# Refillable makeup palette, sold empty

## Who needs it and why
Makeup users who buy pressed eyeshadow as loose refill pans want one slim case for their own choice of colours. They use it at a table or in the hand, carry it in a bag, and replace single pans as they run out.

## What it is
A flat, hinged palette for eight pans, with a mirror in the lid.

## What it must take
- Standard round pans with flat steel bottoms: 26 mm across, up to 3.5 mm high, about 4 g filled.

## Targets
- Shut, with everything that sticks out: at most 135 × 80 × 14 mm.
- Empty mass: at most 90 g.
- Mirror: at least 100 × 50 mm, and at least 1 mm clear of the pans when shut.
- Each pan needs 0.4 to 1.5 N to lift out, with a pick or a magnet.
- The lid opens to at least 120° and stays at any angle from 45° up.
- Turning the lid takes 2 to 8 N at its front edge.
- It stays shut in a bag, and one thumb opens it with 3 to 10 N.
- Shut, no gap round the pans exceeds 0.2 mm, to keep powder in.
- Empty and fully open, it stands on a table without tipping.
- With the case held and the lid fully open, 10 N on the lid's front edge breaks nothing.
- 5,000 openings.

## Surroundings
- Handbags and bathrooms; powder, skin oils and cosmetic oils.
- One pink throughout, inside and out.

## Making it
- 100,000 a year.
- The maker is a packaging moulder.
- Assembly is by hand with simple fixtures.
- Tools may have straight side slides, but no collapsing cores.

**Design reasoning**

## What the brief asks of the structure

Three loads matter.

- **Holding the lid.** Lid and mirror come to about 40 g, centred some 34 mm from the hinge: 0.040 × 9.81 × 34 ≈ 13 N mm. The 2 N wanted at the front edge, 67.5 mm from the axis, is 135 N mm. The feel of the lid therefore sets the friction, not its weight.
- **Forcing the open lid.** 10 N × 67.5 mm = 675 N mm, which a thin case must stop on a very short lever.
- **Opening the catch.** The thumb works against catch and hinge together, so the catch may use only part of the 10 N.

## Choices weighed

| Question | Chosen | Alternative | Why it loses |
|---|---|---|---|
| Pan layout | Two rows of four, 28.5 mm pitch | Three by three | 2 × 28.5 + 27 = 84 mm of wells, over the 80 mm depth |
| | | Staggered rows | Half a pitch wider, about 134 mm, to save 3.8 mm of depth |
| Wells | Separate insert | Moulded into the base | 13 mm of solid plastic between four wells, or cores open to the table |
| Holding pans | A magnet disc in each well | One magnetic sheet under all | 18 g against 7.5 g, out of 90 g for the whole palette |
| Holding the lid | Coiled spring pins | Solid pins | 0.01 mm of squeeze on a 2 mm bore strains ABS to about 11 MPa; moulded bores scatter by more |
| | | Moulded detents | They hold at set angles only |
| Catch | Springy lip on the lid | Magnets | No room in rims 2.5 and 1.3 mm wide at the front |

## Stacking 12 mm

From the table up: 1.6 mm of base floor, 1.7 mm of insert under the pan's seat, and a well 3.7 mm deep. That puts the deck at 7.0 mm, 1 mm below the base's rim. The lid adds 4 mm: the glass lies 0.4 mm inside its rim, then come 1.3 mm of glass, 0.5 mm of tape and a 1.8 mm top.

In width, four wells take 3 × 28.5 + 27 = 112.5 mm. Skirt, fitting room and 1.7 mm rims bring the case to 120 mm.

## Seating and holding a pan

The well is 27 mm across at the mouth, which leaves a pick 0.5 mm all round a centred pan. A 21 mm disc of flexible magnet lies flush in a pocket, so the pan rests flat and keeps the whole depth. Bare, the disc would show dark in an empty well, so its face carries a 0.1 mm pink film.

At about 0.22 N/cm², 3.46 cm² would pull 0.76 N bare. With poles an estimated 2 mm apart, the film leaves e^(−2π × 0.1 / 2) = 0.73 of that: 0.55 N, some 14 times a filled pan's weight.

## A hinge that holds anywhere

Two ears on the base, each 10.5 mm wide, flank two knuckles on the lid. A coiled pin, 2.2 mm across when free, joins each pair. It is squeezed into a 2.0 mm bore in the ear and a 2.04 mm bore in the knuckle, both held to ±0.02 mm. It grips 9.3 mm of the ear and 6.9 mm of the knuckle, so the ear holds about 1.6 times the torque and the knuckle does the turning.

With an estimated 4.8 MPa in the knuckle's bore and a friction coefficient of 0.35, each knuckle drags 0.35 × 4.8 × π × 2.04 × 6.9 × 1.02 ≈ 76 N mm. Two give about 152 N mm, or 2.3 N at the front edge. The hoop stress is about 1.46 × 4.8 = 7 MPa in the knuckle's thinnest wall and 1.42 × 6 = 8.5 MPa in the ear's, at nominal sizes. With the stiffest hinge, 3.5 N at the front edge, the knuckle's wall reaches about 7 × 3.5 / 2.3 ≈ 11 MPa, and the ear's more. That ABS bears this for years with oils about isn't shown: it has to be worked out from the grade's creep and stress-cracking data. If the grade can't bear it, the three mouldings need a plastic that can: with less squeeze, the same scatter would spread the turning force too widely.

## Stopping at 135°

The lid's rear rim rolls round the ears, then lands under them and on a sill between them. The lever is about 4.5 mm at most, so 675 N mm puts some 150 N or more on the stop. A round-ended slot, 2.4 mm wide, parts the sill from each ear, so the stop loads no sharp corner there. The lid's heel is bevelled to clear the table.

## A catch for one thumb

A lip 29 mm wide hangs from the lid into a scoop in the base's front. Its 0.25 mm bead passes a 0.4 mm nib with 0.35 mm of overlap and springs back all but 0.15 mm. That remaining preload takes up scatter between the mouldings.

The spring is mainly the lid's top, thinned to 1.2 mm behind the lip. At an estimated 0.036 mm/N, passing the nib takes 0.35 / 0.036 = 9.7 N outward. On a 22° flank with friction taken as 0.2, that is 9.7 × tan 33.3° ≈ 6.4 N upward. The hinge adds 2.3 N, so the thumb pushes with 8.7 N. It pushes under a brow that stands 1.3 mm out from the front.

## Pieces, materials and processes

| Piece | Material | Process | What that asks of the shape |
|---|---|---|---|
| Base | ABS | Injection moulded | Drafted walls; parting at the rim and down round ears and sill; slides for the pin bores and for scoop and nib; ears cored from below |
| Lid | ABS | Injection moulded | Bead only 0.25 mm high, so it strips once the front slide has left; rib 0.6 of the top's thickness; deep rear gate midway between the knuckles |
| Well insert | ABS | Injection moulded, two plain halves | Cored from below; fed from below into a web, so the close-fitting skirt has no gate mark |
| Magnet disc, 8 | Ferrite in rubber, faced with pink polyester film, self-adhesive | Die-cut from strip | One thickness, plain outline |
| Mirror tape, 2 | Double-sided foam | Die-cut from roll | Rounded corners |
| Mirror | Silvered glass, 114.5 × 59 × 1.3 mm | Bought, edges seamed | About 1 mm of room at each side |
| Hinge pin, 2 | Stainless coiled pin, ISO 8751, 2 × 18 mm | Bought | Straight bores with lead-ins |

At 100,000 a year, three moulding tools are justified. One ABS in one colour batch keeps the pink alike and lets the insert weld to the base.

## Assembly

1. Nip the insert's sprue to a 0.3 mm stub, set the insert in the base and weld it ultrasonically. A 0.3 mm ridge under the skirt melts until the wells stand on the floor; the stub hangs in a shallow dish.
2. Press a magnet disc into each pocket.
3. Lay two tapes in the lid and press the mirror on.
4. Bring the knuckles between the ears from the rear, in a fixture.
5. Press a pin in from each side to 0.5 mm below the face. Its tip stays 0.7 mm off the blind bore's floor, so it can't bow the lid.

## Check against the brief

- **Pans:** met. Eight seats for 26 mm pans; a 3.5 mm pan lies 0.2 mm below the deck.
- **Size:** met, 120 × 71.3 × 12.2 mm with the brow.
- **Mass:** met, about 80 g.
- **Mirror:** met, 114.5 × 59 mm. It shuts 8.4 mm above the table and the pans end at 6.8 mm: 1.6 mm clear.
- **Pan's hold:** 0.55 N estimated through the discs' pink film; to be tested.
- **Opening and staying put:** the angle is met, 135°; the hold is to be tested. Even the loosest pin and bore should leave about 1 N at the front edge, where the lid's weight needs 0.2 N.
- **Turning force:** missed over the tolerances. It is 2.3 N at nominal sizes. In bores held to ±0.05 mm it would run from about 0.6 to 3.9 N with pin and bore scatter. They are held to ±0.02 mm, and as 0.03 mm of squeeze is worth about 0.4 N, that leaves 0.6 + 0.4 = 1 N to 3.9 − 0.4 = 3.5 N. More squeeze would overstress the bores, so knuckles and ears must grip twice the length of pin. That gives 1 × 2 = 2 N to 3.5 × 2 = 7 N; with nothing to spare at the lower end, the exact length has to come from a trial.
- **Staying shut in a bag:** to be tested.
- **Thumb force:** 8.7 N at nominal sizes; missed at the upper end, with about 12 N if the mouldings differ by 0.2 mm, and 13.5 N if the hinge is at its stiffest too. Friction of 0.35 in the catch would alone bring about 11 N. The new hinge can take 7 N of the 10 N, so the lid's top must be a quarter as stiff behind the lip, and bead and nib must meet to within 0.1 mm. By the same sums the thumb then needs about 3.1 to 9.7 N, too near both limits to go untried; that costs some hold in a bag.
- **Gap round the pans:** up to 0.15 mm by design between the shut rims, at the rear; missed when moulding scatter adds its estimated 0.14 mm. After the first mouldings, the tools must be corrected to a gap of 0.1 mm there, and its scatter held to 0.1 mm; a trial run has to show that it can be. The seam round the insert is 0.24 mm wide at the deck, but the weld closes it below.
- **Standing open:** met at 135°. About 40 g acts 35 mm ahead of the rear foot, against 40 g 25 mm behind it, a margin of 1.4.
- **10 N on the open lid:** missed, by estimate. The weak spot is the 0.4 mm fillet at each knuckle's root, whose skin probably passes yield at the full load. That root must be made rounder or thicker until its calculated stress stays below yield; then the lid is to be tested.
- **5,000 openings, powder, skin oils and cosmetic oils:** to be tested, once the stress in the pin bores has been checked against the ABS grade's data.
- **Colour:** missed at the sides, where the steel pins' ends show; whether they may is a question for the buyer. In empty wells, the pink film hides the dark magnet discs. The three mouldings are alike, from one ABS batch.
- **Making:** met for the tools: slides are straight and no core collapses. Assembly is by hand in fixtures, but missed in one step: the insert needs an ultrasonic welder. If the buyer won't allow one, the insert must be glued in.

The solid knuckles, 4.9 mm thick, will probably leave a slight sink mark at the lid's rear edge. The buyer has yet to say whether it may show; if not, the knuckles must be cored without weakening their roots.

The model below doesn't yet have the longer hinge, the softer catch, the closer rear gap or the stronger knuckle roots. These hold up its release, as do the open question of the bores' stress and the buyer's word on the pins' ends, the sink mark and the welder.

design.py (build123d, millimetres) builds the pieces and their assembly, and ends with product, the parts list, where each made piece names the folder of its shop programs. Its other words: bodies: what moves as one, the first standing still; joins: how the copies of a body hold; joints: a tree, each at 0 in the pose drawn; holds_by: the pair that keeps a setting, or hand, or load; stops: copies that meet at the end of a range; followers: pushed along until they touch; order: each copy with the way it comes from, and how far; show: about six seconds of the product at work; limbs: a latch, tab or flap that bends as part of its piece; yearly: how many are made in a year; spec: the ratings, loads, sizes and flows of such a product; tolerances: datums, sizes and fits that matter, by piece.

FILE: design.py
"""Refillable eyeshadow palette: eight magnetic wells, a mirror lid on a friction hinge, a snap catch."""
from math import acos, atan2, degrees, radians, tan

from build123d import *


# Case; y runs from the front face to the hinge
WIDTH, DEPTH, CORNER_R, RIM = 120, 70, 3.3, 1.7
EDGE_R, INSIDE_R = 1, 0.4
DRAFT, FIT_DRAFT = 1, 0.5

# Base
BASE_H, FRONT_RIM = 8, 2.5
BASE_FLOOR, FLOOR_R = 1.6, 0.3
NOTCH_W, NOTCH_D = 99, 5.4
SILL_H, SILL_LAND, SILL_R = 2.6, 0.5, 1.2  # the sill in the notch and the ears stop the lid
SILL_GAP_W, SILL_GAP = 50, 0.4  # it is set back in the middle, clear of the lid's gate scar
RELIEF_W, RELIEF_Y = 2.4, 64.8  # a round-ended slot parts the sill from each ear, so that the stop loads no sharp corner
EAR_CORE_Y, EAR_CORE_W, EAR_CORE_T, EAR_CORE_H = 64.5, 6, 1.1, 5  # cores each ear from below
TRAY_W, TRAY_D = WIDTH - 2 * RIM, DEPTH - NOTCH_D - RIM - FRONT_RIM
TRAY_Y = FRONT_RIM + TRAY_D / 2

# Hinge
HINGE_DROP = 2.5  # the axis lies this far under the base's rim and inside the rear face
HINGE_Y, HINGE_Z = DEPTH - HINGE_DROP, BASE_H - HINGE_DROP
RIM_GAP = 0.15  # between the shut rims at the hinge; they meet at the front
LID_DROP = HINGE_DROP + RIM_GAP
OPEN, SHUT = 125, -degrees(atan2(RIM_GAP, HINGE_Y))
STOP = 135
PLAY = 0.2
EAR_X, EAR_Y = (WIDTH + NOTCH_W) / 4, HINGE_Y - PLAY / 2  # middle of an ear's round
KNUCKLE_W, KNUCKLE_T, KNUCKLE_R, KNUCKLE_TIP = 10, 4.9, 2.3, 2.6
KNUCKLE_X = NOTCH_W / 2 - PLAY - KNUCKLE_W / 2
PAD_D, PAD_DEPTH, PAD_OFFSET = 3, 0.25, 2  # ejector pad in each knuckle's tip
DISH_W, DISH_DEPTH = 6.5, 0.15  # each knuckle's front is dished at its root

# Hinge pins: ISO 8751 coiled spring pins, 2.2 across when free, for holes of 2 to 2.1
EAR_BORE, KNUCKLE_BORE = 2, 2.04  # a pin is fast in its ear, and the wider knuckle turns on it
BORE_TOL = 0.02  # both bores hold this either way, so that the thinnest pin still drags
BORE_L, LEAD_IN = 8.5, 0.2  # the knuckle's bore is blind
PIN_L, PIN_BORE, PIN_END_D, PIN_POINT, PIN_SUNK = 18, 1.5, 1.9, 0.7, 0.5  # the longest pin stays off the bore's floor
PIN_D = KNUCKLE_BORE + 0.05

# Lid; z = 0 is its rim
LID_H, LID_FRONT = 4, 1.3
LID_TOP, APRON_H = 1.8, 2.5
HEEL, HEEL_R, INNER_HEEL = 1.6, 1.2, 0.8  # the bevelled heel clears the table
LID_ROOM = LID_H - LID_TOP
RIB_Y, RIB_T, RIB_R = 63.3, 1.1, 0.25  # a rib behind the mirror shuts on the base's rear wall

# Catch
SCOOP_W, SCOOP_H, SCOOP_D = 32, 4, 1.2
NIB_W, NIB_H, NIB_DROP = 5, 0.4, 1.3
LIP_W, LIP_H = 29, 3
LIP_OUT, LIP_BACK = 0.1, 0.9  # the lip is thickened so that it fills
BROW_RISE, BROW_T, BROW_OUT = 1.3, 0.9, 1.2
FLEX_W, FLEX_D, FLEX_H, FLEX_SLOPE = 64, 10.5, 0.6, 70  # the top is thinner behind the lip, and is its spring
BEAD_W, BEAD_H, CREST, FLANK = 6, 0.25, 0.2, 22
OVERLAP = LIP_BACK + BEAD_H + NIB_H - SCOOP_D  # the lip springs out so far as the bead passes the nib
PRELOAD = 0.15  # shut, the nib's flank still holds the bead out so far, which takes up the mouldings' scatter
BEAD_DROP = NIB_DROP + CREST + (OVERLAP - PRELOAD) / tan(radians(FLANK))

# Well insert
COLUMNS, ROWS, PITCH = 4, 2, 28.5
WELL_D, WELL_DEPTH = 27, 3.7  # seat of the standard 26 mm round refill pan
DECK_DROP, SEAM = 0.7, 0.15
INSERT_WALL, CORE_R, FOOT = 1.2, 0.6, 0.3  # the foot's chamfer clears the tray's fillet
WELD_H, WELD_W, WELD_INSET = 0.3, 0.5, 0.7  # energy director under the skirt
STUB_D, STUB_H, STUB_Y = 3.5, 0.3, PITCH / 2  # the sprue's stub under a web, nipped off to 0.5 at most
SUMP_D, SUMP_FLAT_D, SUMP_DEPTH = 7, 4, 0.5  # two dishes in the tray's floor clear the stub, either way round
INSERT_H = BASE_H - BASE_FLOOR - WELD_H - DECK_DROP
TRAY_TAPER = (BASE_H - BASE_FLOOR) * tan(radians(FIT_DRAFT))
INSERT_W, INSERT_D = TRAY_W - 2 * (TRAY_TAPER + SEAM), TRAY_D - 2 * (TRAY_TAPER + SEAM)
MAGNET_D = 21  # one self-adhesive disc in each well's floor
MAGNET_T, POCKET_D = 0.8, MAGNET_D + 0.4  # with its 0.1 pink film it lies flush in a pocket, so the pan has the well's whole depth
POCKET_Z = INSERT_H - WELL_DEPTH - MAGNET_T

# Mirror
MIRROR_W, MIRROR_D, MIRROR_GAP = 114.5, 59, 1
MIRROR_T = 1.3
MIRROR_Y = LID_FRONT + MIRROR_GAP + MIRROR_D / 2
TAPE_L, TAPE_W, TAPE_T, TAPE_R, TAPE_PITCH = 100, 12, 0.5, 2, 30

STANDING = (Align.CENTER, Align.CENTER, Align.MIN)


def wells():
    return GridLocations(PITCH, PITCH, COLUMNS, ROWS)


def facing_down(z):
    return Plane((0, 0, z), x_dir=(-1, 0, 0), z_dir=(0, 0, -1))


def outline():
    """The plan of base and lid."""
    with BuildSketch() as plan:
        Rectangle(WIDTH, DEPTH, align=(Align.CENTER, Align.MIN))
        fillet(plan.vertices().group_by(Axis.Y)[0], CORNER_R)
    return plan.sketch


def arc_radius(width, rise):
    """The radius of an arc with this chord and rise."""
    return (width**2 / 4 + rise**2) / (2 * rise)


def segment(width, rise):
    """A segment of a circle on a chord along x."""
    with BuildSketch() as sketch:
        with BuildLine():
            ThreePointArc((-width / 2, 0), (0, rise), (width / 2, 0))
            Line((width / 2, 0), (-width / 2, 0))
        make_face()
    return sketch.sketch


def ridge(y, z, height, width):
    """A catch ridge along x with a ramp on each side and rounded ends; it stands out by height from a wall at y."""
    foot = CREST / 2 + abs(height) / tan(radians(FLANK))
    with BuildPart() as bar:
        with BuildSketch(Plane.YZ):
            with BuildLine():
                Polyline((y, z - foot), (y + height, z - CREST / 2), (y + height, z + CREST / 2), (y, z + foot), close=True)
            make_face()
        extrude(amount=width / 2, both=True)
        with BuildSketch(Plane.XY.offset(z)), Locations((0, y)):
            SlotOverall(width, 2 * abs(height) + CREST)
        extrude(amount=foot, both=True, mode=Mode.INTERSECT)
    return bar.part


def pin_bores(mouth, z, diameter, depth):
    """Both hinge bores with their lead-ins, inward from x = mouth."""
    with BuildPart() as bores:
        with Locations(Plane((mouth, HINGE_Y, z), z_dir=(-1, 0, 0))):
            Cone(diameter / 2 + 2 * LEAD_IN, diameter / 2, 2 * LEAD_IN)
            Cylinder(diameter / 2, depth, align=STANDING)
        mirror(about=Plane.YZ)
    return bores.part


def ear_bores():
    return pin_bores(WIDTH / 2, HINGE_Z, EAR_BORE, (WIDTH - NOTCH_W) / 2 + 1)


def knuckle_bores():
    return pin_bores(KNUCKLE_X + KNUCKLE_W / 2, -LID_DROP, KNUCKLE_BORE, BORE_L)


def notch(depth, length):
    """The room between the ears, from the rim down and from the rear wall back."""
    with BuildPart() as room:
        with BuildSketch(facing_down(BASE_H)), Locations((0, DEPTH - NOTCH_D)):
            Rectangle(NOTCH_W, length, align=(Align.CENTER, Align.MIN))
        extrude(amount=depth, taper=FIT_DRAFT)
    return room.part


def make_base():
    # The lid's rim rolls round the ears; fully open, its rear edge lands under them and on the sill
    landing = Vector(HINGE_Y, HINGE_Z) + Vector(HINGE_DROP, LID_DROP).rotate(Axis.Z, -STOP)
    reach = landing - Vector(EAR_Y, HINGE_Z)
    wrap = 90 - degrees(atan2(reach.Y, reach.X) + acos(HINGE_DROP / reach.length))
    sill_edge = [(landing.X + (z - landing.Y) * tan(radians(STOP)), z) for z in (SILL_H, SILL_LAND)]
    with BuildPart() as base:
        with BuildSketch(facing_down(BASE_H)):
            add(outline())
        extrude(amount=BASE_H, taper=DRAFT)
        fillet(base.edges().group_by(Axis.Z)[0].sort_by(Axis.Y)[:-1], EDGE_R)
        with BuildSketch(Plane.YZ):
            with BuildLine():
                top = Line((0, BASE_H), (EAR_Y, BASE_H))
                ear = JernArc(top @ 1, (1, 0), HINGE_DROP, -wrap)
                under = PolarLine(ear @ 1, -(ear @ 1).Y / (ear % 1).Y, direction=ear % 1)
                Polyline(under @ 1, (0, 0), top @ 0)
            make_face()
        extrude(amount=WIDTH, both=True, mode=Mode.INTERSECT)

        # Hinge notch with its sill, coring of the ears, and pin bores
        add(notch(BASE_H, 2 * NOTCH_D), mode=Mode.SUBTRACT)
        with BuildPart():
            with BuildSketch(Plane.YZ):
                with BuildLine():
                    cove = JernArc((DEPTH - NOTCH_D, SILL_H + SILL_R), (0, -1), SILL_R, 90)
                    Polyline(cove @ 1, *sill_edge, (sill_edge[1][0], 0), (DEPTH - NOTCH_D, 0), cove @ 0)
                make_face()
            extrude(amount=NOTCH_W / 2, both=True)
            with BuildSketch(), Locations((0, RELIEF_Y + NOTCH_D)), GridLocations(NOTCH_W - RELIEF_W, 0, 2, 1):
                SlotOverall(2 * NOTCH_D, RELIEF_W, rotation=90)
            extrude(amount=BASE_H, taper=-DRAFT, mode=Mode.SUBTRACT)
        with BuildSketch(Plane.YZ.shift_origin((0, -SILL_GAP, 0))):
            with BuildLine():
                Polyline(*sill_edge, (sill_edge[1][0], 0), (DEPTH, 0), (DEPTH, SILL_H), close=True)
            make_face()
        extrude(amount=SILL_GAP_W / 2, both=True, mode=Mode.SUBTRACT)
        with BuildSketch(), Locations((0, EAR_CORE_Y)), GridLocations(2 * EAR_X, 0, 2, 1):
            SlotOverall(EAR_CORE_W, EAR_CORE_T)
        extrude(amount=EAR_CORE_H, taper=DRAFT, mode=Mode.SUBTRACT)
        add(ear_bores(), mode=Mode.SUBTRACT)

        # Tray, with the dishes under the insert's sprue
        with BuildSketch(facing_down(BASE_H)), Locations((0, TRAY_Y)):
            RectangleRounded(TRAY_W, TRAY_D, INSIDE_R)
        extrude(amount=BASE_H - BASE_FLOOR, taper=FIT_DRAFT, mode=Mode.SUBTRACT)
        fillet(base.edges().filter_by_position(Axis.Z, BASE_FLOOR - 0.01, BASE_FLOOR + 0.01), FLOOR_R)
        with Locations((0, TRAY_Y, BASE_FLOOR - SUMP_DEPTH)), GridLocations(0, 2 * STUB_Y, 1, 2):
            Cone(SUMP_FLAT_D / 2, SUMP_D / 2, SUMP_DEPTH, align=STANDING, mode=Mode.SUBTRACT)

        # Thumb scoop and catch nib
        with BuildSketch(Plane.XZ), Locations((0, BASE_H)):
            add(segment(SCOOP_W, -SCOOP_H))
        extrude(amount=-SCOOP_D, mode=Mode.SUBTRACT)
        add(ridge(SCOOP_D, BASE_H - NIB_DROP, -NIB_H, NIB_W))
    return base.part


def knuckles():
    """Both knuckles, from the lid's ceiling to their round tips."""
    flare = 2 * LID_ROOM * tan(radians(DRAFT))
    tip = -LID_DROP - KNUCKLE_TIP
    dish_r = arc_radius(DISH_W, DISH_DEPTH)
    with BuildPart() as pair:
        with BuildSketch(facing_down(LID_ROOM)), Locations((-KNUCKLE_X, DEPTH - KNUCKLE_T / 2)):
            Rectangle(KNUCKLE_W + flare, KNUCKLE_T + flare)
        extrude(amount=LID_ROOM - tip, taper=DRAFT)
        fillet(pair.edges().group_by(Axis.Z)[0].filter_by(Axis.X), KNUCKLE_R)
        flanks = pair.faces().sort_by(Axis.X)
        fillet((flanks[0].edges() + flanks[-1].edges()).filter_by_position(Axis.Z, tip - 1, 1), INSIDE_R)
        with BuildSketch(Plane.XY.offset(tip)), Locations((KNUCKLE_X - PAD_OFFSET, HINGE_Y)):
            Circle(PAD_D / 2)
        extrude(amount=PAD_DEPTH, mode=Mode.SUBTRACT)
        with Locations((KNUCKLE_X, DEPTH - KNUCKLE_T - flare / 2 + DISH_DEPTH - dish_r, LID_ROOM)):
            Sphere(dish_r, mode=Mode.SUBTRACT)
        mirror(about=Plane.YZ)
    return pair.part


def thumb_lens():
    """The lens on the lid's front: the brow above the rim and the lip under it."""
    with BuildSketch() as lens:
        add(segment(LIP_W, BROW_RISE))
        add(segment(LIP_W, -LIP_H))
    return lens.sketch


def brow():
    """The arch over the lens, coved underneath for the thumb, fading out toward both tips."""
    arch_r = arc_radius(LIP_W, BROW_RISE)
    with BuildPart() as arch:
        with BuildSketch(Plane.XZ):
            add(thumb_lens())
        extrude(amount=2 * BROW_OUT)
        extrude(segment(LIP_W, -BROW_OUT), LID_H, both=True, mode=Mode.INTERSECT)
        with BuildPart(mode=Mode.SUBTRACT) as cove:
            with BuildSketch(Plane.XZ), Locations((0, BROW_RISE - arch_r)):
                Circle(arch_r - BROW_T)
            extrude(amount=2 * BROW_OUT)
            fillet(cove.faces().sort_by(Axis.Y)[-1].edges(), INSIDE_R)
    return arch.part


def flex_relief():
    """The room that thins the lid's top behind the lip; it runs out gently at the sides and the rear."""
    with BuildPart() as relief:
        with BuildSketch(Plane.XY.offset(LID_ROOM)):
            RectangleRounded(FLEX_W, 2 * FLEX_D, FLEX_D / 2)
        extrude(amount=FLEX_H, taper=FLEX_SLOPE)
        extrude(relief.faces().sort_by(Axis.Z)[0], INSIDE_R)
        split(bisect_by=Plane.ZX.offset(LID_FRONT).rotated((-DRAFT, 0, 0)))
        fillet(relief.edges().group_by(Axis.Z)[-1].sort_by(Axis.Y)[0], INSIDE_R)
    return relief.part


def make_lid():
    with BuildPart() as lid:
        extrude(outline(), LID_H, taper=DRAFT)
        chamfer(lid.edges().group_by(Axis.Z)[-1].sort_by(Axis.Y)[-1], HEEL)
        fillet(lid.edges().filter_by(Axis.X).filter_by_position(Axis.Z, 1, LID_H).sort_by(Axis.Y)[1:], HEEL_R)
        fillet(lid.edges().group_by(Axis.Z)[-1].sort_by(Axis.Y)[0], EDGE_R)

        # Room for the mirror, deeper behind the lip, round the rib and the knuckles
        with BuildPart(mode=Mode.SUBTRACT) as room:
            with BuildSketch(), Locations((0, LID_FRONT)):
                Rectangle(TRAY_W, DEPTH - RIM - LID_FRONT, align=(Align.CENTER, Align.MIN))
            extrude(amount=LID_ROOM, taper=DRAFT)
            chamfer(room.edges().group_by(Axis.Z)[-1].sort_by(Axis.Y)[-1], INNER_HEEL)
            fillet(room.edges().filter_by_position(Axis.Z, 0.1, LID_H), INSIDE_R)
            add(flex_relief())
            with BuildSketch(facing_down(LID_ROOM)), Locations((0, RIB_Y)):
                Rectangle(WIDTH, RIB_T)
            extrude(amount=LID_ROOM, taper=FIT_DRAFT, mode=Mode.SUBTRACT)
            fillet(room.edges(Select.LAST).filter_by(Axis.X).group_by(Axis.Z)[-1], RIB_R)
            add(knuckles(), mode=Mode.SUBTRACT)
            fillet(room.edges(Select.LAST).group_by(Axis.Z)[-1].filter_by_position(Axis.Y, RIB_Y + RIB_T, DEPTH - KNUCKLE_T + 1), INSIDE_R)

        # Knuckles, the apron between them, and pin bores
        add(knuckles().split(Plane.XY, Keep.BOTTOM))
        with BuildSketch(facing_down(0)), Locations((0, DEPTH - RIM / 2)):
            Rectangle(2 * KNUCKLE_X, RIM)
        extrude(amount=APRON_H, taper=DRAFT)
        add(knuckle_bores(), mode=Mode.SUBTRACT)

        # The lip, the arched brow that the thumb pushes on, and the catch bead
        with BuildSketch(Plane.XZ.offset(LIP_OUT)):
            add(thumb_lens())
        extrude(amount=-LIP_OUT - LIP_BACK)
        with Locations((0, -LIP_OUT)):
            add(brow())
        add(ridge(LIP_BACK, -BEAD_DROP, BEAD_H, BEAD_W))
    return lid.part


def make_well_insert():
    with BuildPart() as insert:
        with BuildSketch():
            RectangleRounded(INSERT_W, INSERT_D, INSIDE_R)
        extrude(amount=INSERT_H, taper=FIT_DRAFT)
        chamfer(insert.edges().group_by(Axis.Z)[0], FOOT)

        with BuildPart(mode=Mode.PRIVATE) as well:
            with BuildSketch(facing_down(INSERT_H)):
                Circle(WELL_D / 2)
            extrude(amount=WELL_DEPTH, taper=DRAFT)
            fillet(well.edges().sort_by(Axis.Z)[0], INSIDE_R)
            with BuildSketch(facing_down(INSERT_H - WELL_DEPTH)):
                Circle(POCKET_D / 2)
            extrude(amount=MAGNET_T, taper=DRAFT)
            fillet(well.edges().sort_by(Axis.Z)[0], FLOOR_R)
        with wells():
            add(well.part, mode=Mode.SUBTRACT)

        # Cored out from below between the wells and the skirt
        with BuildSketch() as hollows:
            Rectangle(INSERT_W - 2 * INSERT_WALL, INSERT_D - 2 * INSERT_WALL)
            with wells():
                Circle(WELL_D / 2 + INSERT_WALL, mode=Mode.SUBTRACT)
            fillet(hollows.vertices(), CORE_R)
        extrude(amount=INSERT_H - INSERT_WALL, mode=Mode.SUBTRACT)
        draft(insert.faces(Select.LAST).filter_by(lambda face: abs(face.normal_at().Z) < 1e-6), Plane.XY, -DRAFT)
        roofs = insert.faces().filter_by(Plane.XY).group_by(Axis.Z)[-2]
        fillet(roofs.edges(), INSIDE_R)

        # Energy director round the foot of the skirt
        with BuildSketch(mode=Mode.PRIVATE) as seam:
            RectangleRounded(INSERT_W - 2 * WELD_INSET, INSERT_D - 2 * WELD_INSET, WELD_W)
        with BuildSketch(Plane.YZ), Locations((INSERT_D / 2 - WELD_INSET, 0)):
            Polygon((-WELD_W / 2, 0), (0, -WELD_H), (WELD_W / 2, 0), align=None)
        sweep(path=seam.wire())

        # Stub of the sprue
        with BuildSketch(), Locations((0, STUB_Y)):
            Circle(STUB_D / 2)
        extrude(amount=-STUB_H)
    return insert.part


def make_magnet_disc():
    with BuildPart() as disc:
        Cylinder(MAGNET_D / 2, MAGNET_T, align=STANDING)
    return disc.part


def make_mirror():
    with BuildPart() as glass:
        Box(MIRROR_W, MIRROR_D, MIRROR_T, align=STANDING)
    return glass.part


def make_mirror_tape():
    with BuildPart() as tape:
        with BuildSketch():
            RectangleRounded(TAPE_L, TAPE_W, TAPE_R)
        extrude(amount=TAPE_T)
    return tape.part


def make_hinge_pin():
    with BuildPart() as pin:
        with BuildSketch(Plane.XZ):
            with BuildLine():
                Polyline((PIN_BORE / 2, 0), (PIN_END_D / 2, 0), (PIN_D / 2, PIN_POINT), (PIN_D / 2, PIN_L - PIN_POINT),
                         (PIN_END_D / 2, PIN_L), (PIN_BORE / 2, PIN_L), close=True)
            make_face()
        revolve()
    return pin.part


LID_AT = Pos(0, HINGE_Y, HINGE_Z) * Rot(-OPEN, 0, 0) * Pos(0, -HINGE_Y, LID_DROP)

if __name__ == "__main__":
    insert_at = Pos(0, TRAY_Y, BASE_FLOOR + WELD_H)
    tape_at = LID_AT * Pos(0, MIRROR_Y, LID_ROOM - TAPE_T)
    magnet, tape, pin = make_magnet_disc(), make_mirror_tape(), make_hinge_pin()
    assembly = Compound(children=[
        Pos(0, 0, 0) * make_base(),  # Base-1
        insert_at * make_well_insert(),  # Well insert-1
        *[insert_at * well * Pos(0, 0, POCKET_Z) * magnet for well in wells().locations],  # Magnet disc
        LID_AT * make_lid(),  # Lid-1
        *[tape_at * Pos(0, side * TAPE_PITCH / 2, 0) * tape for side in (-1, 1)],  # Mirror tape
        tape_at * Pos(0, 0, -MIRROR_T) * make_mirror(),  # Mirror-1
        *[Pos(side * (WIDTH / 2 - PIN_SUNK), HINGE_Y, HINGE_Z) * Rot(0, -side * 90, 0) * pin for side in (-1, 1)],  # Hinge pin
    ])

PINK = "#c4718f plastic"
MAGNETS = [f"Magnet disc-{n + 1}" for n in range(COLUMNS * ROWS)]
TAPES = ["Mirror tape-1", "Mirror tape-2"]
INTO_LID = list(Vector(0, 0, -1).rotate(Axis.X, -OPEN))

product = {
    "name": "Refillable eight-well eyeshadow palette",
    "yearly": 100000,

    "pieces": {
        "Base": {"folder": "base", "material": "ABS", "finish": PINK},
        "Lid": {"folder": "lid", "material": "ABS", "finish": PINK},
        "Well insert": {"folder": "well_insert", "material": "ABS", "finish": PINK},
        # Magnetised ferrite in a rubber binder, 3.7 g/cm3, under pink film; a disc holds a steel pan with about 0.55 N
        "Magnet disc": {"folder": "magnet_disc", "material": "rubber", "finish": PINK},
        # Foam with acrylic adhesive on both faces
        "Mirror tape": {"folder": "mirror_tape", "material": "foam", "finish": "white foam"},
        "Hinge pin": {"bought": f"coiled spring pin ISO 8751 {EAR_BORE} x {PIN_L}, light duty, stainless",
                      "material": "stainless steel 304", "finish": "stainless steel", "grams": 0.2},
        # The finish is silvering behind clear glass
        "Mirror": {"bought": f"silvered mirror glass {MIRROR_W} x {MIRROR_D} x {MIRROR_T}, edges seamed",
                   "material": "glass", "finish": "chrome", "grams": 22},
    },
    "bodies": {"base": ["Base-1"], "lid": ["Lid-1", "Mirror-1", *TAPES]},
    "joins": [
        # Ultrasonic; drawn before the energy director melts and lets the wells down onto the floor
        ["Well insert-1", "Base-1", "weld"],
        # Discs and tapes stick by their own pressure-sensitive adhesive
        *[[disc, "Well insert-1", "glue"] for disc in MAGNETS],
        *[[strip, other, "glue"] for strip in TAPES for other in ("Lid-1", "Mirror-1")],
        # The pins grip by their own spring, with 1.6 times the torque in an ear that a knuckle gives
        ["Hinge pin-1", "Base-1", "press"],
        ["Hinge pin-2", "Base-1", "press"],
    ],
    "joints": [{"name": "lid", "type": "hinge", "on": "base", "moves": "lid", "at": [0, HINGE_Y, HINGE_Z],
                "axis": [-1, 0, 0], "range": [SHUT - OPEN, STOP - OPEN], "holds_by": ["Hinge pin-1", "Lid-1"]}],
    "stops": [{"joint": "lid", "at": end, "between": ["Lid-1", "Base-1"]} for end in (SHUT - OPEN, STOP - OPEN)],

    "limbs": [{"name": "catch", "of": "Lid-1", "box": [[-WIDTH, -RIM, -2 * LIP_H], [WIDTH, FRONT_RIM, 2 * LID_H]],
               "at": list((LID_AT * Pos(0, FRONT_RIM, LID_H - (LID_TOP - FLEX_H) / 2)).position), "axis": [-1, 0, 0], "range": [0, 4.5]}],
    "followers": [{"joint": "catch", "between": ["catch", "Base-1"], "toward": -1}],
    "order": [
        {"put": ["Base-1"]},
        {"put": ["Well insert-1"], "from": [0, 0, 1], "travel": 15},
        {"put": MAGNETS, "from": [0, 0, 1], "travel": 15},
        {"group": "lid", "steps": [
            {"put": ["Lid-1"]},
            {"put": TAPES, "from": INTO_LID, "travel": 15},
            {"put": ["Mirror-1"], "from": INTO_LID, "travel": 15}]},
        {"put": ["@lid"], "from": [0, 1, 0], "travel": 20},
        {"put": ["Hinge pin-1"], "from": [-1, 0, 0], "travel": 25},
        {"put": ["Hinge pin-2"], "from": [1, 0, 0], "travel": 25},
    ],
    "show": [{"move": {"lid": SHUT - OPEN}, "seconds": 2.5}, {"move": {"lid": STOP - OPEN}, "seconds": 2.5},
             {"move": {"lid": 0}, "seconds": 1}],
    "tolerances": {"Lid": {"features": [{"at": [side * KNUCKLE_X, HINGE_Y, -LID_DROP], "d": KNUCKLE_BORE,
                                         "size": [-BORE_TOL, BORE_TOL]} for side in (-1, 1)]},
                   "Base": {"features": [{"at": [side * EAR_X, HINGE_Y, HINGE_Z], "d": EAR_BORE,
                                          "size": [-BORE_TOL, BORE_TOL]} for side in (-1, 1)]}},
    "spec": {"size": [WIDTH, None, None], "grams": 80, "loads": [{"joint": "lid", "newtons": 10}]},
}
